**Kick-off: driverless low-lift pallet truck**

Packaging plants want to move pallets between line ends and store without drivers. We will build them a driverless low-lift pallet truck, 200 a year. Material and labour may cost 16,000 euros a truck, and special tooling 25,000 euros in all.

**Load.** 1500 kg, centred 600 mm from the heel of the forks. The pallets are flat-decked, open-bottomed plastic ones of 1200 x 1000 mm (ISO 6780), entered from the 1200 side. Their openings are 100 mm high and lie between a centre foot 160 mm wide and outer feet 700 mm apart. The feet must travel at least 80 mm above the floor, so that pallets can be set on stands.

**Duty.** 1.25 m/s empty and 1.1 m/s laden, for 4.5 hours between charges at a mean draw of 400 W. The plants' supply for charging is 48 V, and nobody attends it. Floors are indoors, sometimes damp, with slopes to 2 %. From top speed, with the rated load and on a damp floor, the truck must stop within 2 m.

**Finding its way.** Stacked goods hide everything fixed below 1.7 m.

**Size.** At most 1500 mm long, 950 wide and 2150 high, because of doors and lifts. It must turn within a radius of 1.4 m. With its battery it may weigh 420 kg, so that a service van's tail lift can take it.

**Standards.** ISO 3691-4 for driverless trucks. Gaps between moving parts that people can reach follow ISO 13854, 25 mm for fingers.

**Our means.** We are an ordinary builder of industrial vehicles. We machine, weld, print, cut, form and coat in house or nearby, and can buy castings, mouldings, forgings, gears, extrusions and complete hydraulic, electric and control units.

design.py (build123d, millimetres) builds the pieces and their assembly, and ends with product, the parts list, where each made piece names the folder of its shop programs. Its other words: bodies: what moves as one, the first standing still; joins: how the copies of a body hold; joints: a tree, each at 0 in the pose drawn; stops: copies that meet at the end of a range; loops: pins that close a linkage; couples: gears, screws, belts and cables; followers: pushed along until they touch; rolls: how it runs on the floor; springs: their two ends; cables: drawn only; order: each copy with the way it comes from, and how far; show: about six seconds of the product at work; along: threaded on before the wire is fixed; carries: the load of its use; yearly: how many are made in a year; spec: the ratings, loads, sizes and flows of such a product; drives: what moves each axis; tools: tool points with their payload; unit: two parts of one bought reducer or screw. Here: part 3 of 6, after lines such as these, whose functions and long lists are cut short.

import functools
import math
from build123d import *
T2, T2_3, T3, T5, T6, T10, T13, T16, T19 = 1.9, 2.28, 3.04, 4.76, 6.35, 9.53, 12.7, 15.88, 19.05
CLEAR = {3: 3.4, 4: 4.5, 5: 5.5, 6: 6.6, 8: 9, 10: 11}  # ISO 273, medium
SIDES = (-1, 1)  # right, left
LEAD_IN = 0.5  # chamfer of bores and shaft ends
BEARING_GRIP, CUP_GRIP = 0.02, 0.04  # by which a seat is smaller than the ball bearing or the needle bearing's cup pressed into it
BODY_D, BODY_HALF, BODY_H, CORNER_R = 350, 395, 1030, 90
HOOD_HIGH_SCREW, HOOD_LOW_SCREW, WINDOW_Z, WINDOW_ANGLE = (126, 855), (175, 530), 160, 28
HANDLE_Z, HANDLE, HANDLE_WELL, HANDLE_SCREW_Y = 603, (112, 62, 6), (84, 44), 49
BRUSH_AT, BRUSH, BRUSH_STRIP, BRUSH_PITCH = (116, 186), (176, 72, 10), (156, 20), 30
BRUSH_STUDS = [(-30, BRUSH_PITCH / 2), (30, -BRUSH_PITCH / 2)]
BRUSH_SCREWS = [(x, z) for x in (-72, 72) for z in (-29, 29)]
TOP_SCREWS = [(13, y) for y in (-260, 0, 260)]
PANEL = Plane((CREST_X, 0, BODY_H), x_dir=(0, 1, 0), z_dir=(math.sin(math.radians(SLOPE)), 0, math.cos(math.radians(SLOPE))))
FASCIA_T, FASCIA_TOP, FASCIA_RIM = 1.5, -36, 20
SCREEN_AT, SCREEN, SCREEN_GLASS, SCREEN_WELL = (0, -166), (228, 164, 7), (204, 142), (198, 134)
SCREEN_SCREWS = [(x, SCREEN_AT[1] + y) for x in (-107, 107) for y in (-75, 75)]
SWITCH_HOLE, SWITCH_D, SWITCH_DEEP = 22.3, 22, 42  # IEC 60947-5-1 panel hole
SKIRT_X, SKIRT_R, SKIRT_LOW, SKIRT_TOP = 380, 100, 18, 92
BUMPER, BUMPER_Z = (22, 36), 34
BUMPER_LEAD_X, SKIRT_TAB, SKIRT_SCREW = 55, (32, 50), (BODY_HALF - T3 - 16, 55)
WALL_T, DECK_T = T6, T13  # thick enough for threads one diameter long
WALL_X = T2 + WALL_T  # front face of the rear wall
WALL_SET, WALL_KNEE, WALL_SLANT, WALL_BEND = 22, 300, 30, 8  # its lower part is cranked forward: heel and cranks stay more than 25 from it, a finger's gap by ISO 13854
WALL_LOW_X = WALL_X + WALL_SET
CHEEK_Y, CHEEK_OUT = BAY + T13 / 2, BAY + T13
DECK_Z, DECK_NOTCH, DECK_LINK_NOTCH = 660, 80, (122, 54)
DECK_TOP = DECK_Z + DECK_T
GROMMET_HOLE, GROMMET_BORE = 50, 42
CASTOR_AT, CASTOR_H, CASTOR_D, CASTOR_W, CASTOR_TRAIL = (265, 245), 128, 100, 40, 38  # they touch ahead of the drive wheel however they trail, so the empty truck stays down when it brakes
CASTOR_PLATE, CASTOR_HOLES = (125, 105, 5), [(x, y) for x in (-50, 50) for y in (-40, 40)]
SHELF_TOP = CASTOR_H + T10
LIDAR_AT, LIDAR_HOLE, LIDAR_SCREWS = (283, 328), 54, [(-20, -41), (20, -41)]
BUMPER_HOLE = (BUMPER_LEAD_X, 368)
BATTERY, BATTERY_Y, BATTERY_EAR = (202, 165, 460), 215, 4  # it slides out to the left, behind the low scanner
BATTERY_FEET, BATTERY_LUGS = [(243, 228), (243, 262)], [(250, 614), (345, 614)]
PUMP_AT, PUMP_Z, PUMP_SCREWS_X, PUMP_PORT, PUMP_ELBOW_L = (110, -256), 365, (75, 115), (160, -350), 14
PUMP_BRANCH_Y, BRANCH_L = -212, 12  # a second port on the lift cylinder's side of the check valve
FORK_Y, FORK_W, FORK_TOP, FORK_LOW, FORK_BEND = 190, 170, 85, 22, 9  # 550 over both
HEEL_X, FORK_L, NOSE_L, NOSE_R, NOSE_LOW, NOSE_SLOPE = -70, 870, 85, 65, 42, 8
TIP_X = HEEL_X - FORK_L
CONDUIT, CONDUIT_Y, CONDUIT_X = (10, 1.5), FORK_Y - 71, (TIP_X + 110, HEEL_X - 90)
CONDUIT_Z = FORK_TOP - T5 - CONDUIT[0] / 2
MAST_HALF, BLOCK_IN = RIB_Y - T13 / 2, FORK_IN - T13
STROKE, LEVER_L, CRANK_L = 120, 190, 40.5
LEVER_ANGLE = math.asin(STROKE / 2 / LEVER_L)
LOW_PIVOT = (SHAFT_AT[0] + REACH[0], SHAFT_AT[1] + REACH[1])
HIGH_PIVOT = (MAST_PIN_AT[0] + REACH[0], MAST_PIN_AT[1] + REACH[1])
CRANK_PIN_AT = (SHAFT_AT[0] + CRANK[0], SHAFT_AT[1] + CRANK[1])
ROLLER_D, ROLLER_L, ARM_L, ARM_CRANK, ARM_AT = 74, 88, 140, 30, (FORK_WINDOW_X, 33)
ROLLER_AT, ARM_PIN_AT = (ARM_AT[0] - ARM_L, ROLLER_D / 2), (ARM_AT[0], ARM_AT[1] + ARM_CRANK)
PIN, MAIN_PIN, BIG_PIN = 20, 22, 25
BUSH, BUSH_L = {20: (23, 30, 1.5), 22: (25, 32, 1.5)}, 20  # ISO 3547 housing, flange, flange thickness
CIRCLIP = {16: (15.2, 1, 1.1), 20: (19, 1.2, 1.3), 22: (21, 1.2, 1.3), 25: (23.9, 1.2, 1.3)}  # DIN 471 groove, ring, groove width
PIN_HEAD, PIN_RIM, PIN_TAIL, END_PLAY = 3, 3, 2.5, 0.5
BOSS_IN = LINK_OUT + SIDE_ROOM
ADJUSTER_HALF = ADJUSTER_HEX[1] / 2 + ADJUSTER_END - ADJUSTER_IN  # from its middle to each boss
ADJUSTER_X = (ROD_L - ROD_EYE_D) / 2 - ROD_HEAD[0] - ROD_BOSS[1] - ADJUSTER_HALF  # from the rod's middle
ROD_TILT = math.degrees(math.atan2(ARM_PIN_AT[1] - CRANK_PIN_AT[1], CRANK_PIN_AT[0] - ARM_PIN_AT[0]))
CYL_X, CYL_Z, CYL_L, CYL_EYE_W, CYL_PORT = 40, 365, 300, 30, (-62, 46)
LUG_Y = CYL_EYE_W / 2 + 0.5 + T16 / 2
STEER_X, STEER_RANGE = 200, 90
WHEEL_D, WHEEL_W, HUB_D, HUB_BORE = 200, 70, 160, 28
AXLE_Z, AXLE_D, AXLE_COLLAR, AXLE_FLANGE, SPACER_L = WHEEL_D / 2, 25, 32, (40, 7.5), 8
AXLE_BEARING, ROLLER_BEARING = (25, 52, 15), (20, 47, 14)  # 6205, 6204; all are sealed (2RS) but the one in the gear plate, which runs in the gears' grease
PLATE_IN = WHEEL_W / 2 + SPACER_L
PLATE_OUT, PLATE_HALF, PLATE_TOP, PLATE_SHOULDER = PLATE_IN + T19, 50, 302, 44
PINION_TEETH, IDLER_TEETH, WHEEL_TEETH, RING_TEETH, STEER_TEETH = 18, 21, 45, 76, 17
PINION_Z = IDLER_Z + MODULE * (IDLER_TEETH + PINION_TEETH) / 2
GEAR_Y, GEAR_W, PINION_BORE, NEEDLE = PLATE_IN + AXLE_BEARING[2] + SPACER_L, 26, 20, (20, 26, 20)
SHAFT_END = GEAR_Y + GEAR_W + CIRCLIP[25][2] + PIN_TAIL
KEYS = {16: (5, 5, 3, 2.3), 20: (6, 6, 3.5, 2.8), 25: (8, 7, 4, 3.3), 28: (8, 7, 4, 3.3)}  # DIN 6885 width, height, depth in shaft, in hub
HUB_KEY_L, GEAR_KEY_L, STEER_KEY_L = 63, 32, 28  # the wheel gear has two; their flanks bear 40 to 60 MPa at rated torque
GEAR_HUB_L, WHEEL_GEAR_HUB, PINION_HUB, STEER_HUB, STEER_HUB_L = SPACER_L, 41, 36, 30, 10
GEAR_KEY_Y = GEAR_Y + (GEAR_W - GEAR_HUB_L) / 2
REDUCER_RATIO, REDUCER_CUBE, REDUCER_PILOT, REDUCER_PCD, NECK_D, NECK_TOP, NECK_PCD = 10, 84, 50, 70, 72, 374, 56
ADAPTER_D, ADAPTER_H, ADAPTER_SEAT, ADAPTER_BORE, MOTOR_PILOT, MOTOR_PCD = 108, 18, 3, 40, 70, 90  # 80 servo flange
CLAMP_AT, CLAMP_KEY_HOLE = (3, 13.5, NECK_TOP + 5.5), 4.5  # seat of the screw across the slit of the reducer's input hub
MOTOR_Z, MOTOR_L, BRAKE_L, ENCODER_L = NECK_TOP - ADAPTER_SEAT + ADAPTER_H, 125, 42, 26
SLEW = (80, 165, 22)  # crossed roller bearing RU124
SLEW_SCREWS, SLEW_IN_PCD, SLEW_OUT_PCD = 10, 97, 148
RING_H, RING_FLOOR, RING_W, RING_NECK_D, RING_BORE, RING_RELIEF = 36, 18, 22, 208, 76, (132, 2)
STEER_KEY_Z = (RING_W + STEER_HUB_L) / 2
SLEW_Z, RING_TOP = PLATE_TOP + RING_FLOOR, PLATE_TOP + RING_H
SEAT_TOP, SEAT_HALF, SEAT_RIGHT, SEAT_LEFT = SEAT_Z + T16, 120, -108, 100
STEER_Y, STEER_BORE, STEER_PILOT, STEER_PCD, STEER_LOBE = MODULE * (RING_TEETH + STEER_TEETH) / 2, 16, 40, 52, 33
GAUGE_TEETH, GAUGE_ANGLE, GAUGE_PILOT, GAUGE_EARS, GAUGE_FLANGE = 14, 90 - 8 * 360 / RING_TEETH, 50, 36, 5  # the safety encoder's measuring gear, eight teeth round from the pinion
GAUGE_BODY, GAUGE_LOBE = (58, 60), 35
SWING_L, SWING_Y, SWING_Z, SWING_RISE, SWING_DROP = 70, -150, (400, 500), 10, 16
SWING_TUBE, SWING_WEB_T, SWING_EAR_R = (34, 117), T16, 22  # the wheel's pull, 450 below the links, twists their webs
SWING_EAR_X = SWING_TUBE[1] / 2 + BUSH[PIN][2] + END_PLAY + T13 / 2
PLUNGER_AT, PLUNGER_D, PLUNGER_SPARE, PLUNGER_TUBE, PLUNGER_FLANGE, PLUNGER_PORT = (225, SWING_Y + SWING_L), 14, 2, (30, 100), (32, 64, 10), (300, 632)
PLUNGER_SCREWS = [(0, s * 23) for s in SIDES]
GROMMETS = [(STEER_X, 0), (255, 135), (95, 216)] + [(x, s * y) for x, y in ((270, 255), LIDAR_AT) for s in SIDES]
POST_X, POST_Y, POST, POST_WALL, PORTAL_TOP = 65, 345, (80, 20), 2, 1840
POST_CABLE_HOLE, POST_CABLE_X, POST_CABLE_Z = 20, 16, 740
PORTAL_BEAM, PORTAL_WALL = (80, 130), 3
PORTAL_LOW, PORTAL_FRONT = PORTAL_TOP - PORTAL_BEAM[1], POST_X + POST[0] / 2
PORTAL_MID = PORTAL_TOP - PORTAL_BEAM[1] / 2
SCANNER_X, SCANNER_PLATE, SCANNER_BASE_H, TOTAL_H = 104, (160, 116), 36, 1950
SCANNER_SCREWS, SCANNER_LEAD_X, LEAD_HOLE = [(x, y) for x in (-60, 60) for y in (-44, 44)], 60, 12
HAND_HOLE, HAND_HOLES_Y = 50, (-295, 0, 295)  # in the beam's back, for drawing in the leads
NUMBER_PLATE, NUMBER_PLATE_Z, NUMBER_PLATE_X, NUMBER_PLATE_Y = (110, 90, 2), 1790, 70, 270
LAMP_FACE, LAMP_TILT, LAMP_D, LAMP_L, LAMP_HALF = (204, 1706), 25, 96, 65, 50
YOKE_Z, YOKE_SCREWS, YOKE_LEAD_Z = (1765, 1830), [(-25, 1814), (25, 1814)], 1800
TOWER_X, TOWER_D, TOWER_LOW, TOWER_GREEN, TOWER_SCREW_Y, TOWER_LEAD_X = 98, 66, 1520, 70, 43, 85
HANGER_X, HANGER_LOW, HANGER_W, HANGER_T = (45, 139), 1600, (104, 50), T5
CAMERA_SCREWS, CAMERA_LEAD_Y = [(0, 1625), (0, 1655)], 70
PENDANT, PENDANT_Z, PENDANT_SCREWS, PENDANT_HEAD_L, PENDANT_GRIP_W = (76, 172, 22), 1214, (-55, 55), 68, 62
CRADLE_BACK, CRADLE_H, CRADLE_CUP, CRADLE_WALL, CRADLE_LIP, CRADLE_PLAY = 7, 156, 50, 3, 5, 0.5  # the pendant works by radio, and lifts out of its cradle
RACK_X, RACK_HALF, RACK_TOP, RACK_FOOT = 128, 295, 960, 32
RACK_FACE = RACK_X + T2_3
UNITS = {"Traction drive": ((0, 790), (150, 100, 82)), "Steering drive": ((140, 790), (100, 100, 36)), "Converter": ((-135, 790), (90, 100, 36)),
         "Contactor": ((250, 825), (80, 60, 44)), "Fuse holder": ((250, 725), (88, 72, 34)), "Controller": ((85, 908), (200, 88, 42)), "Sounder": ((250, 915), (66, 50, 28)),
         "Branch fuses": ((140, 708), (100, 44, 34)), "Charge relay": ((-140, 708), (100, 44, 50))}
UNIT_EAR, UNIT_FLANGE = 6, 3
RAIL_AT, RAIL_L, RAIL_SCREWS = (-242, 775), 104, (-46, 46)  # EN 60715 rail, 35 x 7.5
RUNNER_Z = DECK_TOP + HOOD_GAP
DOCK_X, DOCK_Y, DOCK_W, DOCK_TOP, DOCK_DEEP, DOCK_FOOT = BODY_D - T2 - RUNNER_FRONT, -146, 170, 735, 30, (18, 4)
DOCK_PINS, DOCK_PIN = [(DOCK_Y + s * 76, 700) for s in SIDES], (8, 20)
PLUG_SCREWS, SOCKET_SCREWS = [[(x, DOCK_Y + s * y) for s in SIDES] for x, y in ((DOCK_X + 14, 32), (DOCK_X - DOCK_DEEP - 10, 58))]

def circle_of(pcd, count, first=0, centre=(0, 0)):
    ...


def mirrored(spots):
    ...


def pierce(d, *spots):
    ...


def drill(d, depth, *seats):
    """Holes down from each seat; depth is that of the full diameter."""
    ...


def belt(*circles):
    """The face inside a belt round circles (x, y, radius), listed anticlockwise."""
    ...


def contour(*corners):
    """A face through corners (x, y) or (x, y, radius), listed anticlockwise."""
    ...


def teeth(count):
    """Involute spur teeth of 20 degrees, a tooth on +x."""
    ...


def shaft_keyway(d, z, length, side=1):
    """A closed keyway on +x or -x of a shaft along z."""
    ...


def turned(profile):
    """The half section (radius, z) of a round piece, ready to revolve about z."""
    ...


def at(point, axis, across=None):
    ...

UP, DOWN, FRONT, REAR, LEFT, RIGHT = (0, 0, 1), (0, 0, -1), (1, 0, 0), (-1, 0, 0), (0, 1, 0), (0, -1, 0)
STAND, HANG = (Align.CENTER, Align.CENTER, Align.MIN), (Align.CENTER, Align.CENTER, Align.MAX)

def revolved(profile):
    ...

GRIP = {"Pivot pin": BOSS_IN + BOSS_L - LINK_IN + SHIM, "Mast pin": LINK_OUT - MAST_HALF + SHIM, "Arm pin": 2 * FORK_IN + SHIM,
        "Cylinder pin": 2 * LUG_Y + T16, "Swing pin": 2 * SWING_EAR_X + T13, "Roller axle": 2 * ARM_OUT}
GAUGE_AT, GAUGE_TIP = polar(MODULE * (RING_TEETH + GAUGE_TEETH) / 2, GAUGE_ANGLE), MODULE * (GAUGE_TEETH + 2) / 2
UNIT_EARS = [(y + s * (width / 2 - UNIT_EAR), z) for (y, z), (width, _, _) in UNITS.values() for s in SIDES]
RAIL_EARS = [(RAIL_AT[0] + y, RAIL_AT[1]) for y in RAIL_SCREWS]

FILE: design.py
def make_ring_nut():
    with BuildPart() as nut:
        with BuildSketch():
            RegularPolygon(13.5, 8, major_radius=False)
            pierce(SWITCH_D, (0, 0))
        extrude(amount=5)
    return nut.part


def grommet(bore, hole, panel):
    """Pushed in from one side, as closed tubes need: the flange stays on z = 0, the barb goes through the hole."""
    r, seat = bore / 2, hole / 2
    return revolved([(r, -panel - 3), (seat - 0.5, -panel - 3), (seat + 0.6, -panel - 0.5), (seat + 0.6, -panel), (seat, -panel), (seat, 0), (seat + 2, 0), (seat + 2, 3, 1), (r, 3, 1)])


def make_blanking_plug():
    r, wall = HAND_HOLE / 2, PORTAL_WALL
    return revolved([(0, 0), (r - 2, 0), (r - 2, -wall - 4), (r - 0.5, -wall - 4), (r + 0.6, -wall - 0.5), (r + 0.6, -wall), (r, -wall), (r, 0), (r + 3, 0), (r + 3, 2, 1.5), (0, 2)])


def make_pull_dowel():
    """From its outer end down; a puller screws into it."""
    return revolved([(0, -30), (2.4, -30), (3, -29.4), (3, -0.4), (2.6, 0), (2, 0), (2, -6), (0, -6)])


GREASE_NIPPLE_D = 6  # thread, major diameter
GREASE_NIPPLE_DEEP = 5.5  # length of the thread
GREASE_NIPPLE_AF = 7  # hexagon, across flats
GREASE_NIPPLE_BODY = 3  # height of the hexagon
GREASE_NIPPLE_ANGLE = 0  # the head's lean from the thread's axis
GREASE_NIPPLE_Z = 3  # height at which the head's axis leaves the thread's
GREASE_NIPPLE_OUT = 0  # along the head's axis to its foot
GREASE_NIPPLE_HEAD = 6.5  # diameter of the head's bead, which the coupler grips


def make_grease_nipple_nipple():
    lean = math.radians(GREASE_NIPPLE_ANGLE)
    along = (math.sin(lean), 0, math.cos(lean))
    with BuildPart() as nipple:
        Cylinder(GREASE_NIPPLE_D / 2, GREASE_NIPPLE_DEEP, align=(Align.CENTER, Align.CENTER, Align.MAX))
        chamfer(nipple.edges().group_by(Axis.Z)[0], 0.6)
        with BuildSketch():
            RegularPolygon(GREASE_NIPPLE_AF / 2, 6, major_radius=False, rotation=30)  # a flat faces +x
        extrude(amount=GREASE_NIPPLE_BODY)
        with BuildSketch(Plane(origin=(0, 0, GREASE_NIPPLE_Z), x_dir=(along[2], 0, -along[0]), z_dir=(0, -1, 0))):  # half the head
            f = GREASE_NIPPLE_OUT
            Polygon((0, 0), (3, 0), (3, f), (2.45, f + 1.4), (2.45, f + 2.8), (GREASE_NIPPLE_HEAD / 2, f + 3.8), (GREASE_NIPPLE_HEAD / 2, f + 4.9), (1.6, f + 7.5), (0, f + 7.5), align=None)
        revolve(axis=Axis((0, 0, GREASE_NIPPLE_Z), along))
        with Locations(Plane(origin=(0, 0, GREASE_NIPPLE_Z), x_dir=(along[2], 0, -along[0]), z_dir=along).offset(GREASE_NIPPLE_OUT + 7.5)):
            Cylinder(1, 1, mode=Mode.SUBTRACT)
            with Locations((0, 0, -0.9)):
                Sphere(0.9)  # the ball that closes it
        with Locations((0, 0, -GREASE_NIPPLE_DEEP)):
            Cylinder(1.25, GREASE_NIPPLE_DEEP + GREASE_NIPPLE_Z, align=(Align.CENTER, Align.CENTER, Align.MIN), mode=Mode.SUBTRACT)
    return nipple.part


GROMMET_SIZES = {"Grommet": (GROMMET_BORE, GROMMET_HOLE, DECK_T), "Shelf grommet": (7, LEAD_HOLE, T10), "Beam grommet": (15, POST_CABLE_HOLE, PORTAL_WALL), "Post grommet": (15, POST_CABLE_HOLE, POST_WALL)}


# ---- Bought running gear
def slew_ring(outer):
    pitch, vee, mid, (bore, outside, width) = 62, 6.2, SLEW[2] / 2, SLEW
    edge = pitch + (0.25 if outer else -0.25)
    track = [(edge, 0), (edge, mid - vee), (edge + vee, mid), (edge, mid + vee), (edge, width)]
    with BuildPart() as part:
        if outer:
            revolve(turned([(outside / 2, 0), (outside / 2, width), *track[::-1]]), Axis.Z)
            with Locations(*[(x, y, width) for x, y in circle_of(SLEW_OUT_PCD, SLEW_SCREWS)]):
                CounterBoreHole(CLEAR[5] / 2, 4.75, 5.4)
        else:
            revolve(turned([(bore / 2, 0), *track, (bore / 2, width)]), Axis.Z)
            drill(5, width, *[(x, y, width) for x, y in circle_of(SLEW_IN_PCD, SLEW_SCREWS)])
    return part.part


def make_wheel_centre():
    face = [(HUB_BORE / 2, LEAD_IN), (HUB_BORE / 2 + LEAD_IN, 0), (30, 0), (32, 25, 5), (HUB_D / 2 - 12, 25, 5), (HUB_D / 2 - 10, 0), (HUB_D / 2, 0)]
    with BuildPart() as centre:
        revolve(turned(face + [(r, WHEEL_W - z, *radius) for r, z, *radius in face[::-1]]), Axis.Z)
        with BuildSketch():
            Rectangle(HUB_BORE / 2 + KEYS[HUB_BORE][3], KEYS[HUB_BORE][0], align=(Align.MIN, Align.CENTER))
        extrude(amount=WHEEL_W, mode=Mode.SUBTRACT)
    return centre.part


def make_tyre():
    return revolved([(HUB_D / 2, 0), (WHEEL_D / 2 - 12, 0), (WHEEL_D / 2, 3, 5), (WHEEL_D / 2, WHEEL_W - 3, 5), (WHEEL_D / 2 - 12, WHEEL_W), (HUB_D / 2, WHEEL_W)])


ROLLER_SEAT = ROLLER_L / 2 + 0.5 - ROLLER_BEARING[2]


def make_roller():
    half, seat = ROLLER_L / 2, (ROLLER_BEARING[1] - BEARING_GRIP) / 2
    return revolved([(seat, -half), (ROLLER_D / 2, -half, 4), (ROLLER_D / 2, half, 4), (seat, half), (seat, ROLLER_SEAT), (20, ROLLER_SEAT), (20, -ROLLER_SEAT), (seat, -ROLLER_SEAT)])


CASTOR_AXLE, CASTOR_CROWN = (-CASTOR_TRAIL, 0, CASTOR_D / 2 - CASTOR_H), -18


def make_castor_plate():
    with BuildPart() as plate:
        with BuildSketch():
            RectangleRounded(*CASTOR_PLATE[:2], 10)
            pierce(CLEAR[8], *CASTOR_HOLES)
        extrude(amount=-CASTOR_PLATE[2])
        revolve(turned([(0, CASTOR_CROWN - 8), (12, CASTOR_CROWN - 8), (12, CASTOR_CROWN - 4.1), (8, CASTOR_CROWN - 4.1), (8, -11), (36, -11), (30, -5), (0, -5)]), Axis.Z)  # race and king pin
    return plate.part


def make_castor_fork():
    gap = CASTOR_W / 2 + 3
    with BuildPart() as fork:
        with BuildSketch(Plane.XZ):
            add(belt((CASTOR_AXLE[0], CASTOR_AXLE[2], 14), (28, CASTOR_CROWN - 6, 6), (-28, CASTOR_CROWN - 6, 6)))
        extrude(amount=gap + 4, both=True)
        with Locations((0, 0, CASTOR_CROWN - 4)):
            Box(2 * CASTOR_D, 2 * gap, CASTOR_H, align=HANG, mode=Mode.SUBTRACT)
        with Locations((0, 0, CASTOR_CROWN)):
            Cylinder(36, 6.9, align=STAND)
        drill(16.2, 20, (0, 0, -10))
        with Locations(at(CASTOR_AXLE, LEFT)):
            Cylinder(7.5, 2 * gap + 18)
    return fork.part


def make_castor_wheel():
    r, w = CASTOR_D / 2, CASTOR_W / 2
    half = [(7.6, w + 2.8), (15, w + 2.8), (15, 8), (r - 14, 8), (r - 14, w), (r, w, 4)]
    return revolved([(p[0], -p[1], *p[2:]) for p in half] + half[::-1])


CYL_BORE, CYL_ROD, CYL_TUBE, CYL_FLOOR, CYL_PISTON, CYL_TOP = 50, 30, 60, 55, 35, 255


def cylinder_eye(z):
    with Locations(at((0, 0, z), LEFT)):
        Cylinder(25, CYL_EYE_W)
        Cylinder(BIG_PIN / 2, CYL_EYE_W, mode=Mode.SUBTRACT)


def make_cylinder_barrel():
    gland, wiper = CYL_FLOOR + CYL_PISTON + STROKE, CYL_ROD / 2 + 0.05
    with BuildPart() as barrel:
        revolve(turned([(0, 20), (14, 20), (14, 32), (CYL_TUBE / 2, 36), (CYL_TUBE / 2, CYL_TOP - 6), (22, CYL_TOP), (wiper, CYL_TOP), (wiper, gland), (CYL_BORE / 2, gland), (CYL_BORE / 2, CYL_FLOOR), (0, CYL_FLOOR)]), Axis.Z)
        cylinder_eye(0)
        with Locations(at((0, *CYL_PORT), RIGHT)):  # G 3/8 port with its burst valve
            Cylinder(10, 34, align=HANG)
    return barrel.part


def make_cylinder_rod():
    r, top = CYL_BORE / 2 - 0.05, CYL_FLOOR + CYL_PISTON
    with BuildPart() as rod:
        revolve(turned([(0, CYL_FLOOR), (r, CYL_FLOOR), (r, top), (CYL_ROD / 2, top), (CYL_ROD / 2, CYL_L - 30), (13, CYL_L - 18), (0, CYL_L - 18)]), Axis.Z)
        cylinder_eye(CYL_L)
    return rod.part


PLUNGER_FOOT, PLUNGER_TOP, PLUNGER_COLLAR = SWING_Z[1] + SWING_TUBE[0] / 2 - DECK_Z, -42, 6  # from the deck's underside


def make_plunger_barrel():
    (d, length), bore = PLUNGER_TUBE, PLUNGER_D / 2 + 0.05
    high, low = PLUNGER_TOP + SWING_RISE + PLUNGER_SPARE, PLUNGER_TOP - PLUNGER_COLLAR - SWING_DROP - PLUNGER_SPARE
    with BuildPart() as barrel:
        with BuildSketch():
            RectangleRounded(*PLUNGER_FLANGE[:2], 8)
            pierce(CLEAR[6], *PLUNGER_SCREWS)
        extrude(amount=-PLUNGER_FLANGE[2])
        Cylinder(d / 2, length, align=HANG)
        with Locations(at((d / 2 + BRANCH_L, 0, PLUNGER_PORT[1] - DECK_Z), FRONT)):  # G 1/8 port with its damping orifice
            Cylinder(7, BRANCH_L + 3, align=HANG)
        revolve(turned([(0, -length), (bore, -length), (bore, low), (bore + 2, low), (bore + 2, high), (0, high)]), Axis.Z, mode=Mode.SUBTRACT)
    return barrel.part

def make_plunger():
    r, foot, under = PLUNGER_D / 2, PLUNGER_FOOT, PLUNGER_TOP - PLUNGER_COLLAR
    return revolved([(0, foot), (10, foot, 1), (10, foot + 6), (r, foot + 6), (r, under), (r + 1.5, under), (r + 1.5, PLUNGER_TOP), (0, PLUNGER_TOP)])


PUMP_BLOCK = (130, 2 * (-PUMP_AT[1] - CHEEK_OUT), 50)
HOSE_END, HOSE_CORNER = Vector(*PUMP_PORT, PUMP_Z), Vector(CYL_X, PUMP_PORT[1], CYL_Z + CYL_PORT[1])
HOSE_WAY = (HOSE_CORNER - HOSE_END).normalized()


def make_power_pack():
    with BuildPart() as pack:
        Box(*PUMP_BLOCK)  # manifold with gear pump, check and relief valves
        revolve(turned([(0, -175), (60, -175, 14), (60, -25), (0, -25)]), Axis.Z)  # tank
        with Locations(at((50, 0, -60), FRONT)):  # filler with its breather cap
            Cylinder(14, 34, align=STAND)
        revolve(turned([(0, 25), (57, 25), (57, 165), (50, 170), (50, 190, 8), (0, 190)]), Axis.Z)  # motor
        with Locations((52, 0, 125)):  # its contactor
            Box(44, 46, 60, align=(Align.MIN, Align.CENTER, Align.CENTER))
        with Locations(at((PUMP_BLOCK[0] / 2, 0, 0), FRONT)):  # lowering valve
            Cylinder(18, 48, align=STAND)
        with Locations(at((PUMP_BLOCK[0] / 2, -42, 0), FRONT)):  # relief valve's cap
            Cylinder(11, 22, align=STAND)
        with Locations(at((PUMP_BLOCK[0] / 2, PUMP_BRANCH_Y - PUMP_AT[1], 0), FRONT)):  # G 1/8 port for the plunger
            Cylinder(7, BRANCH_L, align=STAND)
        port = HOSE_END - Vector(*PUMP_AT, PUMP_Z)
        with Locations(at(port + (0, -9, 0), RIGHT)):  # G 3/8 elbow, on the outer face, where a spanner has room
            Cylinder(10, 40, align=HANG)
        with Locations(at(port, HOSE_WAY)):
            Cylinder(8, PUMP_ELBOW_L, align=STAND)
        drill(8, 16, *[at((x - PUMP_AT[0], PUMP_BLOCK[1] / 2, 0), LEFT) for x in PUMP_SCREWS_X])
    return pack.part


REDUCER_SCREWS = circle_of(REDUCER_PCD, 4, 45, (0, PINION_Z))
INPUT_LOW, ROTOR_TIP = PINION_Z + AXLE_D / 2 + 0.5, MOTOR_Z - 40


def make_reducer_case():
    with BuildPart() as case:
        with Locations((0, PLATE_IN - REDUCER_CUBE / 2, PINION_Z)):
            Box(REDUCER_CUBE, REDUCER_CUBE, REDUCER_CUBE)
        chamfer(case.edges().filter_by(Axis.Y), 5)
        with Locations((0, 0, PINION_Z)):  # planetary stage
            Cylinder(NECK_D / 2 - 0.02, NECK_TOP - PINION_Z, align=STAND)
        with Locations(at((0, PLATE_IN, PINION_Z), LEFT)):
            Cylinder(REDUCER_PILOT / 2 - 0.02, 8, align=STAND)
        drill(AXLE_D + 0.1, 82, at((0, PLATE_IN + 8, PINION_Z), LEFT))
        drill(20.1, NECK_TOP - PINION_Z, (0, 0, NECK_TOP))
        drill(34.1, 45, (0, 0, NECK_TOP))
        drill(6, 15, *[at((x, PLATE_IN, z), LEFT) for x, z in REDUCER_SCREWS])
        drill(5, 14, *[(x, y, NECK_TOP) for x, y in circle_of(NECK_PCD, 4)])
    return case.part


def make_reducer_output():
    r, groove = PINION_BORE / 2, CIRCLIP[20][0] / 2
    with BuildPart() as shaft:
        revolve(turned([(0, -30), (AXLE_D / 2, -30), (AXLE_D / 2, GEAR_Y - GEAR_HUB_L), (r, GEAR_Y - GEAR_HUB_L), (r, GEAR_Y + GEAR_W), (groove, GEAR_Y + GEAR_W), (groove, SHAFT_END - PIN_TAIL), (r, SHAFT_END - PIN_TAIL), (r, SHAFT_END), (0, SHAFT_END)]), Axis.Z)
        shaft_keyway(PINION_BORE, GEAR_KEY_Y, GEAR_KEY_L)
    return shaft.part


def make_reducer_input():
    top = NECK_TOP + 10.5
    with BuildPart() as hub:
        revolve(turned([(0, INPUT_LOW), (10, INPUT_LOW), (10, NECK_TOP - 44.9), (17, NECK_TOP - 44.9), (17, top), (9.5, top), (9.5, ROTOR_TIP - 1), (0, ROTOR_TIP - 1)]), Axis.Z)
        with Locations((0, 0, top)):
            Box(1.2, 20, 30, align=(Align.CENTER, Align.MIN, Align.MAX), mode=Mode.SUBTRACT)
        drill(7.6, 15, at(CLAMP_AT, REAR))
        drill(CLEAR[4], CLAMP_AT[0], at(CLAMP_AT, FRONT))
        drill(4, 20, at(CLAMP_AT, FRONT))
    return hub.part


MOTOR_PLUGS = [((0, 52, MOTOR_L - 10), 12), ((0, -50, MOTOR_L - 10), 6)]


def make_traction_motor():
    with BuildPart() as motor:
        with BuildSketch():
            RectangleRounded(80, 80, 6)
        extrude(amount=MOTOR_L)
        Cylinder(MOTOR_PILOT / 2 - 0.02, 3, align=HANG)
        with Locations(*[(x, y, 8) for x, y in circle_of(MOTOR_PCD + 14, 4, 45)]):  # room for the screws
            Cylinder(13, MOTOR_L, align=STAND, mode=Mode.SUBTRACT)
        drill(CLEAR[5], 8, *[(x, y, 8) for x, y in circle_of(MOTOR_PCD, 4, 45)])
        for (x, y, z), d in MOTOR_PLUGS:
            with Locations((x, y, z)):
                Cylinder(d / 2 + 4, 30, align=HANG)
            with Locations((x, y * 0.82, z - 22)):
                Box(d + 8, 16, 16)
        revolve(turned([(0, -3), (9.55, -3), (9.55, 20), (22.5, 20), (22.5, MOTOR_L - 15), (9.55, MOTOR_L - 15), (9.55, MOTOR_L), (0, MOTOR_L)]), Axis.Z, mode=Mode.SUBTRACT)
    return motor.part


def make_traction_rotor():
    brake = MOTOR_L + 6
    return revolved([(0, -40), (9.5, -40), (9.5, 20.1), (22, 20.1), (22, MOTOR_L - 15.1), (9.5, MOTOR_L - 15.1), (9.5, brake), (28, brake), (28, brake + 4), (4, brake + 4), (4, MOTOR_L + BRAKE_L + 10), (0, MOTOR_L + BRAKE_L + 10)])


def make_traction_brake():
    return revolved([(29, 0), (36, 0), (36, BRAKE_L, 2), (4.5, BRAKE_L), (4.5, 10.2), (29, 10.2)])


def make_traction_encoder():
    """The outlet on its top is the safety relay's."""
    return revolved([(4.1, 0), (28, 0), (28, ENCODER_L, 4), (6, ENCODER_L), (6, ENCODER_L + PLUG_L), (0, ENCODER_L + PLUG_L), (0, 11), (4.1, 11)])


STEER_GEARBOX_L, STEER_MOTOR_L = 80, 105
STEER_PLUGS = [((40, 0, 125), 7), ((40, 0, 165), 6)]


def make_steering_motor():
    with BuildPart() as motor:
        Cylinder(31, STEER_GEARBOX_L, align=STAND)
        Cylinder(STEER_PILOT / 2 - 0.02, 4, align=HANG)
        with BuildSketch(Plane.XY.offset(STEER_GEARBOX_L)):
            RectangleRounded(60, 60, 8)
        extrude(amount=STEER_MOTOR_L)
        for spot, d in STEER_PLUGS:
            with Locations(at(spot, FRONT)):
                Cylinder(d / 2 + 4, 12, align=HANG)
        drill(20.1, 44, at((0, 0, -4), DOWN))
        drill(5, 13, *[at((x, y, 0), DOWN) for x, y in circle_of(STEER_PCD, 4, 45)])
    return motor.part


def make_steering_shaft():
    """Along z from the pinion's underside."""
    r, (groove, _, width) = STEER_BORE / 2, CIRCLIP[16]
    top = SEAT_TOP - RING_TOP + RING_W + 39.9
    with BuildPart() as shaft:
        revolve(turned([(0, -width - 2), (r, -width - 2), (r, -width), (groove / 2, -width), (groove / 2, 0), (r, 0), (r, RING_W + STEER_HUB_L), (10, RING_W + STEER_HUB_L), (10, top), (0, top)]), Axis.Z)
        shaft_keyway(STEER_BORE, STEER_KEY_Z, STEER_KEY_L)
    return shaft.part


def make_steering_encoder():
    """Its ears lie along y."""
    d, length = GAUGE_BODY
    ears = mirrored([(0, GAUGE_EARS)])
    with BuildPart() as encoder:
        with BuildSketch():
            add(belt((*ears[0], 7), (0, 0, d / 2 + 1), (*ears[1], 7), (0, 0, d / 2 + 1)))
            pierce(CLEAR[5], *ears)
        extrude(amount=GAUGE_FLANGE)
        revolve(turned([(0, -4), (GAUGE_PILOT / 2 - 0.02, -4), (GAUGE_PILOT / 2 - 0.02, 0), (d / 2, 0), (d / 2, length, 3), (7, length), (7, length + PLUG_L), (0, length + PLUG_L)]), Axis.Z)
        drill(10.1, 29, at((0, 0, -4), DOWN))
    return encoder.part


def make_measuring_gear():
    """With the encoder's shaft; z = 0 is the seat's top."""
    top = RING_TOP - 4 - SEAT_TOP
    with BuildPart() as gear:
        extrude(Pos(0, 0, top) * teeth(GAUGE_TEETH), amount=14, dir=DOWN)
        revolve(turned([(0, top), (11, top), (11, top + 12), (5, top + 12), (5, 24.9), (0, 24.9)]), Axis.Z)
    return gear.part


SENSOR_HEAD, HOME_L, PHOTOCELL_L, PALLET_SENSOR_L = 6, 15, 4.5, 6


@functools.cache
def barrel_sensor(length, behind=SENSOR_HEAD):
    """An M12 sensor whose lock nut seats on z = 0; its face looks toward -z."""
    with BuildPart() as sensor:
        Cylinder(6, length, align=HANG)
        with BuildSketch():
            RegularPolygon(8, 6, major_radius=False)
        extrude(amount=SENSOR_HEAD / 2)
        Cylinder(6, behind, align=STAND)
    return sensor.part


def make_low_scanner():
    with BuildPart() as scanner:
        with BuildSketch():
            RectangleRounded(60, 60, 10)
        extrude(amount=50)
        with BuildSketch():
            with Locations((0, -34)):
                RectangleRounded(54, 26, 5)
            pierce(CLEAR[5], *LIDAR_SCREWS)
        extrude(amount=4)
        revolve(turned([(0, -41), (21, -41, 3), (26, -10), (26, 0), (0, 0)]), Axis.Z)  # the head hangs in the slot
    return scanner.part


BATTERY_TOP, BATTERY_FRONT = SHELF_TOP + BATTERY[2], WALL_LOW_X + BATTERY[0]


def make_battery():
    with BuildPart() as pack:
        with Locations((WALL_LOW_X, BATTERY_Y, SHELF_TOP)):
            Box(*BATTERY, align=Align.MIN)
        fillet(pack.edges().filter_by(Axis.Z).group_by(Axis.X)[-1], 5)
        with Locations((BATTERY_FRONT - 6, BATTERY_Y + 5, SHELF_TOP)):
            Box(25, 52, BATTERY_EAR, align=Align.MIN)
        with Locations((WALL_X, BATTERY_Y + 20, BATTERY_TOP)):  # an angle reaches back to the rear wall
            Box(BATTERY_EAR, BATTERY[1] - 40, 28, align=Align.MIN)
            Box(2 * WALL_SET, BATTERY[1] - 40, BATTERY_EAR, align=Align.MIN)
        with Locations((BATTERY_FRONT - 50, BATTERY_Y + 20, BATTERY_TOP)):  # keyed socket for both poles and the management board's bus
            Box(40, 72, 24, align=Align.MIN)
        with BuildSketch(Plane.XZ.offset(-BATTERY_Y - BATTERY[1])):  # grip
            with Locations((BATTERY_FRONT - BATTERY[0] / 2, SHELF_TOP + BATTERY[2] / 3)):
                RectangleRounded(110, 34, 12)
        extrude(amount=24, mode=Mode.SUBTRACT)
        drill(CLEAR[6], BATTERY_EAR, *[(x, y, SHELF_TOP + BATTERY_EAR) for x, y in BATTERY_FEET], *[at((WALL_X + BATTERY_EAR, y, z), FRONT) for y, z in BATTERY_LUGS])
    return pack.part


# ---- Bought electrics; plugs as (face, across, along, cable diameter)
PLUGS = {"Fuse holder": {"battery plus": ("front", 22, -20, 8), "battery minus": ("front", 6, -20, 8), "plus": ("front", 20, 24, 8), "minus": ("front", -22, -26, 8),
                         "charge plus": ("front", -8, -2, 7), "charge minus": ("front", -22, -2, 7), "socket": ("front", 10, -2, 7), "control": ("front", -22, 24, 6)},
         "Contactor": {"in": ("front", 20, -12, 8), "out": ("front", -16, -12, 8), "coil": ("side", -20, 12, 5)},
         "Branch fuses": {"plus": ("front", 28, 10, 8), "minus": ("front", 28, -9, 8), "steering": ("front", 13, 10, 8), "pump": ("front", -24, -12, 12), "traction": ("side", -13, 20, 12)},
         "Charge relay": {"plus": ("front", 18, 8, 7), "minus": ("front", 30, 8, 7), "strip plus": ("front", 0, 4, 7), "strip minus": ("front", -12, 4, 7), "enable": ("top", 34, 46, 3)},
         "Traction drive": {"motor": ("under", 9, 70, 12), "encoder": ("under", -9, 70, 6), "supply": ("under", 45, 20, 12), "safety": ("front", -40, -17, 6), "bus in": ("top", 40, 20, 3), "bus out": ("top", -48, 60, 4)},
         "Steering drive": {"supply": ("front", 22, 0, 8), "motor": ("front", 0, -25, 7), "encoder": ("front", -16, -25, 6), "home": ("front", -8, -42, 4), "safety": ("front", -24, -2, 6),
                            "bus in": ("front", -20, 36, 4), "bus out": ("top", -25, 20, 3)},
         "Converter": {"in": ("front", 15, 27, 6), "board": ("front", -20, 38, 5), "controller": ("front", 20, 42, 5), "relay": ("top", -20, 16, 4), "key": ("front", -20, 0, 3)},
         "Controller": {"battery": ("top", 80, 20, 4), "scanner": ("top", 60, 20, 6), "camera": ("top", 40, 20, 5), "aerial": ("front", -76, -16, 3), "supply": ("front", -72, -32, 5), "screen": ("front", -56, -32, 5),
                        "bus": ("front", 15, -32, 4), "network": ("side", -18, 30, 5), "charging": ("side", 14, 36, 3)},
         "Sounder": {"in": ("top", 0, 14, 3)}}
PLUG_L = 8


def plug_seat(name, use):
    """Tip and direction of a unit's plug, in the unit's coordinates: x across, y up, z out of the plate."""
    (face, across, along, _), (width, height, depth) = PLUGS[name][use], UNITS[name][1]
    return {"front": ((across, along, depth + PLUG_L), UP), "top": ((across, height / 2 + PLUG_L, along), LEFT), "under": ((across, -height / 2 - PLUG_L, along), RIGHT),
            "side": ((2 * UNIT_EAR - width / 2 - PLUG_L, across, along), REAR)}[face]


def rack_unit(name):
    width, height, depth = UNITS[name][1]
    with BuildPart() as unit:
        with BuildSketch():
            RectangleRounded(width, height, 3)
            pierce(CLEAR[4], *[(s * (width / 2 - UNIT_EAR), 0) for s in SIDES])
        extrude(amount=UNIT_FLANGE)
        with BuildSketch():
            RectangleRounded(width - 4 * UNIT_EAR, height, 3)
        extrude(amount=depth)
        if "drive" in name or name == "Converter":  # cooling fins
            with Locations(*[(s * (width / 2 - 2 * UNIT_EAR), 0, z) for s in SIDES for z in range(12, depth - 6, 8)]):
                Box(8, height, 4, mode=Mode.SUBTRACT)
        for use, plug in PLUGS[name].items():
            with Locations(at(*plug_seat(name, use))):
                Cylinder(plug[3] / 2 + 2, PLUG_L, align=HANG)
    return unit.part


def make_rail():
    half = [(17.5, 6.5), (17.5, 7.5), (12.5, 7.5), (12.5, 1)]
    with BuildPart() as rail:
        with BuildSketch(Plane.YZ):
            add(contour((13.5, 0), (13.5, 6.5), *half, *[(-y, z) for y, z in half[::-1]], (-13.5, 6.5), (-13.5, 0)))
        extrude(amount=RAIL_L / 2, both=True)
        drill(CLEAR[4], 1, *[(x, 0, 1) for x in RAIL_SCREWS])
    return rail.part


RELAY, ETHERNET = (-16, (45, 99, 90)), (22, (26, 95, 62))


def rail_module(size):
    with BuildPart() as module:
        with Locations((0, 0, 4.5)):
            Box(*size, align=STAND)
        chamfer(module.edges().filter_by(Axis.X).group_by(Axis.Z)[-1], 8)
        with Locations((0, 0, 7)):  # the clip's jaws
            Box(size[0], 35, 1, mode=Mode.SUBTRACT)
        with Locations((0, 0, 7)):
            Box(size[0], 33.6, 5, align=HANG, mode=Mode.SUBTRACT)
    return module.part


def make_hood_plug():
    d, length = DOCK_PIN
    with BuildPart() as body:
        with Locations((DOCK_X, DOCK_Y, RUNNER_Z + T5)):
            Box(DOCK_DEEP, DOCK_W, DOCK_TOP - RUNNER_Z - T5, align=(Align.MIN, Align.CENTER, Align.MIN))
        for y, z in DOCK_PINS:  # they lead the floating insert in; the contacts are left out
            revolve(at((DOCK_X, y, z), REAR) * turned([(0, 0), (d / 2, 0), (d / 2, length - 8), (1, length), (0, length)]), Axis((DOCK_X, y, z), REAR))
        drill(5, 12, *[at((x, y, RUNNER_Z + T5), DOWN) for x, y in PLUG_SCREWS])
    return body.part


def make_hood_socket():
    with BuildPart() as body:
        with Locations((DOCK_X, DOCK_Y, DECK_TOP)):
            Box(DOCK_DEEP, DOCK_W, DOCK_TOP - DECK_TOP, align=(Align.MAX, Align.CENTER, Align.MIN))
            Box(DOCK_DEEP + DOCK_FOOT[0], DOCK_W - 36, DOCK_FOOT[1], align=(Align.MAX, Align.CENTER, Align.MIN))
        drill(DOCK_PIN[0] + 0.4, DOCK_PIN[1] + 2, *[at((DOCK_X, y, z), FRONT) for y, z in DOCK_PINS])
        drill(CLEAR[6], DOCK_FOOT[1], *[(x, y, DECK_TOP + DOCK_FOOT[1]) for x, y in SOCKET_SCREWS])
    return body.part


# ---- Panel and hood fittings; each seats on z = 0 with its barrel behind
def switch_body(collar, high):
    r = SWITCH_D / 2
    return revolved([(0, -SWITCH_DEEP), (r - 1, -SWITCH_DEEP), (r - 1, -16), (r, -15), (r, 0), (collar / 2, 0), (collar / 2, high - 1), (collar / 2 - 1, high), (0, high)])


def lens(d, low, high):
    return revolved([(0, low), (d / 2, low), (d / 2, high, 0.6 * min(high - low, d / 2)), (0, high)])


def make_stop_head():
    return revolved([(0, 11), (11, 11), (11, 20), (20, 22), (20, 36, 6), (0, 39)])


def turning_grip(length, width, high):
    with BuildPart() as grip:
        with Locations((0, 0, 6)):
            Cylinder(11, 3, align=STAND)
        with BuildSketch(Plane.XY.offset(9)):
            SlotOverall(length, width, rotation=60)
        extrude(amount=high)
    return grip.part


def oval_socket(length, width, high):
    with BuildPart() as socket:
        with BuildSketch():
            SlotOverall(length, width)
        extrude(amount=high)
        chamfer(socket.edges().group_by(Axis.Z)[-1], min(high / 3, 3))
        add(switch_body(SWITCH_D + 1, 2))
    return socket.part


def make_service_socket():
    with BuildPart() as socket:
        add(switch_body(42, 3))
        drill(15, 8, (0, 0, 3))
    return socket.part


def make_service_cap():
    return revolved([(0, -3), (7, -3), (7.5, -2), (7.5, 3), (9, 3), (9, 10, 4), (0, 10)])


def make_screen_case():
    with BuildPart() as case:
        with BuildSketch():
            RectangleRounded(*SCREEN[:2], 4)
        extrude(amount=SCREEN[2])
        with BuildSketch():
            RectangleRounded(*SCREEN_WELL, 6)
        extrude(amount=-36)
        with Locations((0, 0, SCREEN[2])):
            Box(SCREEN_GLASS[0] + 2.4, SCREEN_GLASS[1] + 2.4, 1.5, align=HANG, mode=Mode.SUBTRACT)
        drill(4, 6, *[at((x, y - SCREEN_AT[1], 0), DOWN) for x, y in SCREEN_SCREWS])
    return case.part


def slab(size, radius, low):
    with BuildPart() as part:
        with BuildSketch(Plane.XY.offset(low)):
            RectangleRounded(*size[:2], radius) if radius else Rectangle(*size[:2])
        extrude(amount=size[2])
    return part.part


def make_handle():
    with BuildPart() as handle:
        with BuildSketch():
            RectangleRounded(*HANDLE[:2], 5)
        extrude(amount=HANDLE[2])
        chamfer(handle.edges().group_by(Axis.Z)[-1], 2)
        with BuildSketch():
            RectangleRounded(*HANDLE_WELL, 4)
        extrude(amount=-18)
        with BuildSketch(Plane.XY.offset(HANDLE[2])):
            with Locations((0, -5)):
                RectangleRounded(HANDLE_WELL[0] - 6, 26, 4)
        extrude(amount=-22, mode=Mode.SUBTRACT)
        drill(4, 5, *[at((s * HANDLE_SCREW_Y, 0, 0), DOWN) for s in SIDES])
    return handle.part


def make_brush_block():
    with BuildPart() as block:
        with BuildSketch():
            RectangleRounded(*BRUSH[:2], 4)
        extrude(amount=BRUSH[2])
        with Locations(*BRUSH_STUDS):  # collars keep the studs off the hood
            Cylinder(SWITCH_D / 2, BRUSH_COLLAR, align=HANG)
        with BuildSketch(Plane.XY.offset(BRUSH[2])):
            with Locations(*[(0, y) for _, y in BRUSH_STUDS]):
                RectangleRounded(*BRUSH_STRIP, 6)
        extrude(amount=-3, mode=Mode.SUBTRACT)
        drill(8.2, BRUSH[2] + BRUSH_COLLAR, *[(x, y, BRUSH[2]) for x, y in BRUSH_STUDS])
        drill(4, 9, *[at((x, y, 0), DOWN) for x, y in BRUSH_SCREWS])
    return block.part


BRUSH_COLLAR, BRUSH_STUD_L = 6, 18


def make_brush_strip():
    x, y = BRUSH_STUDS[0]
    with BuildPart() as strip:
        with BuildSketch(Plane.XY.offset(BRUSH[2] - 3)):
            with Locations((0, y)):
                RectangleRounded(*BRUSH_STRIP, 6)
        extrude(amount=4)
        with Locations((x, y, -BRUSH_STUD_L)):
            Cylinder(4, BRUSH_STUD_L + BRUSH[2], align=STAND)
    return strip.part


def make_bumper():
    thick, high = BUMPER
    with BuildPart() as bumper:
        with BuildLine() as path:
            FilletPolyline((0, -BODY_HALF), (SKIRT_X, -BODY_HALF), (SKIRT_X, BODY_HALF), (0, BODY_HALF), radius=SKIRT_R)
        with BuildSketch(Plane.YZ):
            add(contour((-BODY_HALF - thick, -high / 2, 12), (-BODY_HALF, -high / 2), (-BODY_HALF, high / 2), (-BODY_HALF - thick, high / 2, 12)))
        sweep(path=path.line)
    return bumper.part


# ---- Sensors and lamps on the portal
SCANNER_SEAT = 14.5


def make_scanner_base():
    with BuildPart() as base:
        with BuildSketch():
            RectangleRounded(SCANNER_PLATE[0] - 4, SCANNER_PLATE[1] - 4, 12)
        extrude(amount=SCANNER_BASE_H)
        chamfer(base.edges().group_by(Axis.Z)[-1], 5)
        with Locations(*[(x, y, SCANNER_BASE_H) for x, y in SCANNER_SCREWS]):
            CounterBoreHole(CLEAR[5] / 2, 5, SCANNER_BASE_H - SCANNER_SEAT)
    return base.part


def make_scanner_head():
    top = TOTAL_H - PORTAL_TOP - T6
    return revolved([(0, SCANNER_BASE_H), (39, SCANNER_BASE_H), (39, SCANNER_BASE_H + 8), (35, SCANNER_BASE_H + 12), (35, top - 10), (40, top - 8), (40, top, 3), (0, top)])


def make_projector():
    """Its face on z = 0, shining toward -z."""
    r = LAMP_D / 2
    fins = [p for z in (28, 38, 48) for p in ((r - 3, z), (r - 10, z), (r - 10, z + 4), (r - 3, z + 4))]
    with BuildPart() as lamp:
        revolve(turned([(0, 4), (r - 6, 4), (r - 6, 0), (r, 0), (r, 16), (r - 3, 20), *fins, (r - 3, LAMP_L - 8), (r - 14, LAMP_L), (0, LAMP_L)]), Axis.Z)
        with Locations(at((0, 0, 40), LEFT)):
            Cylinder(11, 2 * LAMP_HALF)
        drill(8, 14, *[at((0, s * LAMP_HALF, 40), (0, s, 0)) for s in SIDES])
    return lamp.part


TOWER_TOP, TOWER_FLANGE, TOWER_NECK = PORTAL_LOW - HANGER_T, 4, (56, 10)


def make_tower_body():
    r, low = TOWER_D / 2, TOWER_LOW + TOWER_GREEN - TOWER_TOP
    with BuildPart() as tower:
        revolve(turned([(0, low - TOWER_NECK[1]), (TOWER_NECK[0] / 2, low - TOWER_NECK[1]), (TOWER_NECK[0] / 2, low), (r, low), (r, low + 36), (r - 1, low + 37), (r, low + 38), (r, low + 74), (r - 6, low + 80), (r - 6, 0), (0, 0)]), Axis.Z)
        with BuildSketch():
            with Locations((4, 0)):
                SlotOverall(2 * TOWER_SCREW_Y + 14, 30, rotation=90)
                pierce(CLEAR[4], *[(0, s * TOWER_SCREW_Y) for s in SIDES])
        extrude(amount=-TOWER_FLANGE)
    return tower.part


def make_tower_lens():
    grip = (TOWER_NECK[0] - 0.08) / 2
    return revolved([(0, 0), (TOWER_D / 2, 0, 10), (TOWER_D / 2, TOWER_GREEN), (grip, TOWER_GREEN), (grip, 5, 5), (0, 5)])


def make_camera():
    x = HANGER_X[1]
    with BuildPart() as camera:
        with BuildSketch(Plane.XZ):
            add(contour((x, HANGER_LOW), (x + 6, HANGER_LOW), (x + 56, HANGER_LOW + 66, 3), (x + 48, HANGER_LOW + 74, 3), (x, HANGER_LOW + 74)))
        extrude(amount=HANGER_W[1] / 2, both=True)
        drill(13, 2, *[at((x + 31, s * 12, HANGER_LOW + 33), (66, 0, -50)) for s in SIDES])
        drill(4, 9, *[at((x, y, z), REAR) for y, z in CAMERA_SCREWS])
    return camera.part


PENDANT_PANES = [((58, 50, 2), 52), ((50, 88, 2), -34)]
PENDANT_BUTTON, PENDANT_KEYS, PENDANT_KEY = (14, 46, 12), (3, 5), (12, 12, 0.8)  # the hold-to-run button at the head's side; columns and rows of keys


def make_pendant():
    with BuildPart() as pendant:
        with BuildSketch():
            head, grip, end = PENDANT[0] / 2, PENDANT_GRIP_W / 2, PENDANT[1] / 2
            right = [(grip, -end, 8), (grip, end - PENDANT_HEAD_L - 8, 10), (head, end - PENDANT_HEAD_L, 10), (head, end, 8)]
            add(contour(*right, *[(-x, y, radius) for x, y, radius in right[::-1]]))
        extrude(amount=PENDANT[2])
        fillet(pendant.edges().group_by(Axis.Z)[-1], 3)
        with BuildSketch(Plane.XY.offset((PENDANT[2] - PENDANT_BUTTON[2]) / 2)):
            with Locations((-head, PENDANT_PANES[0][1] - 8)):
                RectangleRounded(2 * PENDANT_BUTTON[0], PENDANT_BUTTON[1], 4)
        extrude(amount=PENDANT_BUTTON[2])
        for size, y in PENDANT_PANES:
            with BuildSketch(Plane.XY.offset(PENDANT[2])):
                with Locations((0, y)):
                    RectangleRounded(*size[:2], 4)
            extrude(amount=-size[2], mode=Mode.SUBTRACT)
    return pendant.part


def make_pendant_keypad():
    size = PENDANT_PANES[1][0]
    with BuildPart() as keypad:
        add(slab(size, 4, -size[2]))
        with BuildSketch():
            with GridLocations(PENDANT_KEY[0] + 3, PENDANT_KEY[1] + 4, *PENDANT_KEYS):
                RectangleRounded(*PENDANT_KEY[:2], 2)
        extrude(amount=PENDANT_KEY[2])
    return keypad.part


def make_pendant_cradle():
    """An open-fronted cup on a back that holds the receiver; the pendant stands on its charging contacts."""
    floor, wide, deep = -PENDANT[1] / 2, PENDANT_GRIP_W + 2 * CRADLE_PLAY, PENDANT[2] + CRADLE_PLAY
    upward = (Align.CENTER, Align.MIN, Align.MIN)
    with BuildPart() as cradle:
        with Locations((0, floor - CRADLE_WALL, 0)):
            Box(wide + 2 * CRADLE_WALL, CRADLE_H, CRADLE_BACK, align=upward)
            Box(wide + 2 * CRADLE_WALL, CRADLE_CUP, CRADLE_BACK + deep + CRADLE_WALL, align=upward)
        fillet(cradle.edges().filter_by(Axis.Z).group_by(Axis.Y)[0], CRADLE_WALL)
        with Locations((0, floor, CRADLE_BACK)):
            Box(wide, CRADLE_CUP, deep, align=upward, mode=Mode.SUBTRACT)
        with Locations((0, floor + CRADLE_LIP, CRADLE_BACK)):
            Box(wide - 2 * CRADLE_LIP, CRADLE_CUP, 2 * deep, align=upward, mode=Mode.SUBTRACT)
        drill(4, CRADLE_BACK, *[at((0, y, 0), DOWN) for y in PENDANT_SCREWS])
    return cradle.part


# ---- Where each copy stands; right-hand copies come first. A fastener's own +z is the way it comes from.
def across(spot, y, side=1):
    """On an axis across the truck, through spot (x, z)."""
    return at((spot[0], y, spot[1]), (0, side, 0), FRONT)


def both(x, y, z):
    return [Pos(x, s * y, z) for s in SIDES]


def on_panel(spot, height=FASCIA_T, back=False):
    return Location(PANEL) * Pos(*spot, height) * Rot(180 * back, 0, 0)


def on_rack(spot, height=0):
    return at((RACK_FACE + height, *spot), FRONT, LEFT)


def on_right(spot, inside=False):
    return across(spot, T2 - BODY_HALF) if inside else across(spot, -BODY_HALF, -1)


def clips(pin):
    return [place * Pos(0, 0, -GRIP[pin] - END_PLAY - 0.05) * Rot(180, 0, 0) for place in PLACES[pin]]


def shims(places):
    """On the flanges of bushes."""
    return [place * Pos(0, 0, BUSH[PIN][2]) for place in places]


def on_rods(side, way):
    """At the adjusters' middles (side 0), or at the mouths of the bosses toward the lever (1) or the arm (-1)."""
    return [rod * at((ADJUSTER_X + side * ADJUSTER_HALF, 0, 0), way, LEFT) for rod in RODS]


def in_keyway(shaft, d, z):
    return shaft * at((d / 2 - KEYS[d][2], 0, z), FRONT, UP)


def geared(z, y, turn):
    """On an axis of the wheel's gear train; turn is where a tooth points, 0 for straight up."""
    return DRIVE * at((0, y, z), LEFT, UP) * Rot(0, 0, turn)


DRIVE = Pos(STEER_X, 0, 0)
FORK_SIDES = [(s * FORK_Y, t) for s in SIDES for t in SIDES]
SWING_AXES = [(y, z) for z in SWING_Z for y in (SWING_Y, SWING_Y + SWING_L)]
LINK_TILT = Rot(0, -math.degrees(LEVER_ANGLE), 0)
CASTORS = [Pos(CASTOR_AT[0], s * CASTOR_AT[1], CASTOR_H) for s in SIDES]
LIDARS = [Pos(LIDAR_AT[0], s * LIDAR_AT[1], SHELF_TOP) * Rot(0, 0, 90 - 90 * s) for s in SIDES]
AXLE, PINION_TURN = geared(AXLE_Z, 0, 0), 180 / PINION_TEETH
STEER_SHAFT = DRIVE * Pos(0, STEER_Y, RING_TOP - RING_W) * Rot(0, 0, 90)
RING = DRIVE * Pos(0, 0, PLATE_TOP)
MOTOR, STEERING_MOTOR = DRIVE * Pos(0, 0, MOTOR_Z), DRIVE * Pos(0, STEER_Y, SEAT_TOP)
SCREEN_PLACE = on_panel(SCREEN_AT, FASCIA_T + T6)
SCANNER = Pos(SCANNER_X, 0, PORTAL_TOP + T6)
PROJECTOR = Pos(LAMP_FACE[0], 0, LAMP_FACE[1]) * Rot(0, -LAMP_TILT, 0)
CRADLE_PLACE = across((POST_X, PENDANT_Z), -POST_Y - POST[1] / 2, -1)
PENDANT_PLACE = CRADLE_PLACE * Pos(0, 0, CRADLE_BACK)
PLUNGER, GAUGE = Pos(*PLUNGER_AT, DECK_Z), DRIVE * Pos(*GAUGE_AT, SEAT_TOP) * Rot(0, 0, GAUGE_ANGLE)
RODS = [place * Rot(0, ROD_TILT, 0) for place in both((CRANK_PIN_AT[0] + ARM_PIN_AT[0]) / 2, FORK_Y, (CRANK_PIN_AT[1] + ARM_PIN_AT[1]) / 2)]
CYLINDER = Pos(CYL_X, 0, CYL_Z)
GEAR_CASE = DRIVE * at((0, PLATE_OUT, 0), LEFT, REAR)
OVALS = [across(HOOD_LOW_SCREW, s * BODY_HALF, s) for s in SIDES] + [at((BODY_D, 0, WINDOW_Z), FRONT, LEFT)]
HIGH_WASHERS, TOP_WASHERS = [across(HOOD_HIGH_SCREW, s * BODY_HALF, s) for s in SIDES], [Pos(x, y, BODY_H) for x, y in TOP_SCREWS]
HIGH_WASHER, TOP_WASHER = (6.4, 18, 1.6), (5.3, 15, 2)

PLACES = {
    "Cheek": both(0, CHEEK_Y, 0),
    "Castor deck": [Pos(0, 0, CASTOR_H + T10 / 2) * Rot(90 - 90 * s, 0, 0) for s in SIDES],
    "Pivot boss": [across(spot, s * BOSS_IN, s) for s in SIDES for spot in (LOW_PIVOT, HIGH_PIVOT)],

    "Cylinder lug": both(CYL_X, LUG_Y, CYL_Z) + [place * Rot(180, 0, 0) for place in both(CYL_X, LUG_Y, CYL_Z + CYL_L)],
    "Swing lug": [Pos(STEER_X + s * SWING_EAR_X, 0, 0) for s in SIDES],
    "Skirt tab": both(WALL_LOW_X, BODY_HALF - T3 - SKIRT_TAB[0] / 2, SKIRT_SCREW[1]),
    "Grommet": [Pos(*spot, DECK_TOP) for spot in GROMMETS],
    "Shelf grommet": [Pos(BUMPER_HOLE[0], -BUMPER_HOLE[1], SHELF_TOP)],
    "Beam grommet": [at((PORTAL_FRONT, 0, YOKE_LEAD_Z), FRONT), at((TOWER_LEAD_X, CAMERA_LEAD_Y, PORTAL_LOW), DOWN)],
    "Blanking plug": [at((POST_X - PORTAL_BEAM[0] / 2, y, PORTAL_MID), REAR) for y in HAND_HOLES_Y],
    "Number plate": [across((NUMBER_PLATE_X, NUMBER_PLATE_Z), -POST_Y - POST[1] / 2, -1), at((PORTAL_FRONT, NUMBER_PLATE_Y, NUMBER_PLATE_Z), FRONT, LEFT)],
    "Post grommet": [across((POST_X + t * POST_CABLE_X, z), s * (POST_Y - POST[1] / 2), -s) for s in SIDES for z in (POST_CABLE_Z, PORTAL_MID) for t in SIDES],
    "Rivet nut": [at((PORTAL_FRONT, y, z), FRONT) for y, z in YOKE_SCREWS],
    "Unit nut": [at((RACK_X, *ear), REAR) for ear in UNIT_EARS + RAIL_EARS],
    "Fork conduit": [at((CONDUIT_X[0], s * CONDUIT_Y, CONDUIT_Z), FRONT) for s in SIDES],
    "Fork": both(0, FORK_Y, 0), "Nose cap": [place * Rot(0, -NOSE_SLOPE, 0) for place in both(TIP_X + NOSE_L, FORK_Y, FORK_TOP - T5)], "Nose band": both(TIP_X, FORK_Y, 0),
    "Pivot block": [Pos(ARM_AT[0], y + t * (BLOCK_IN + T13 / 2), 0) for y, t in FORK_SIDES],
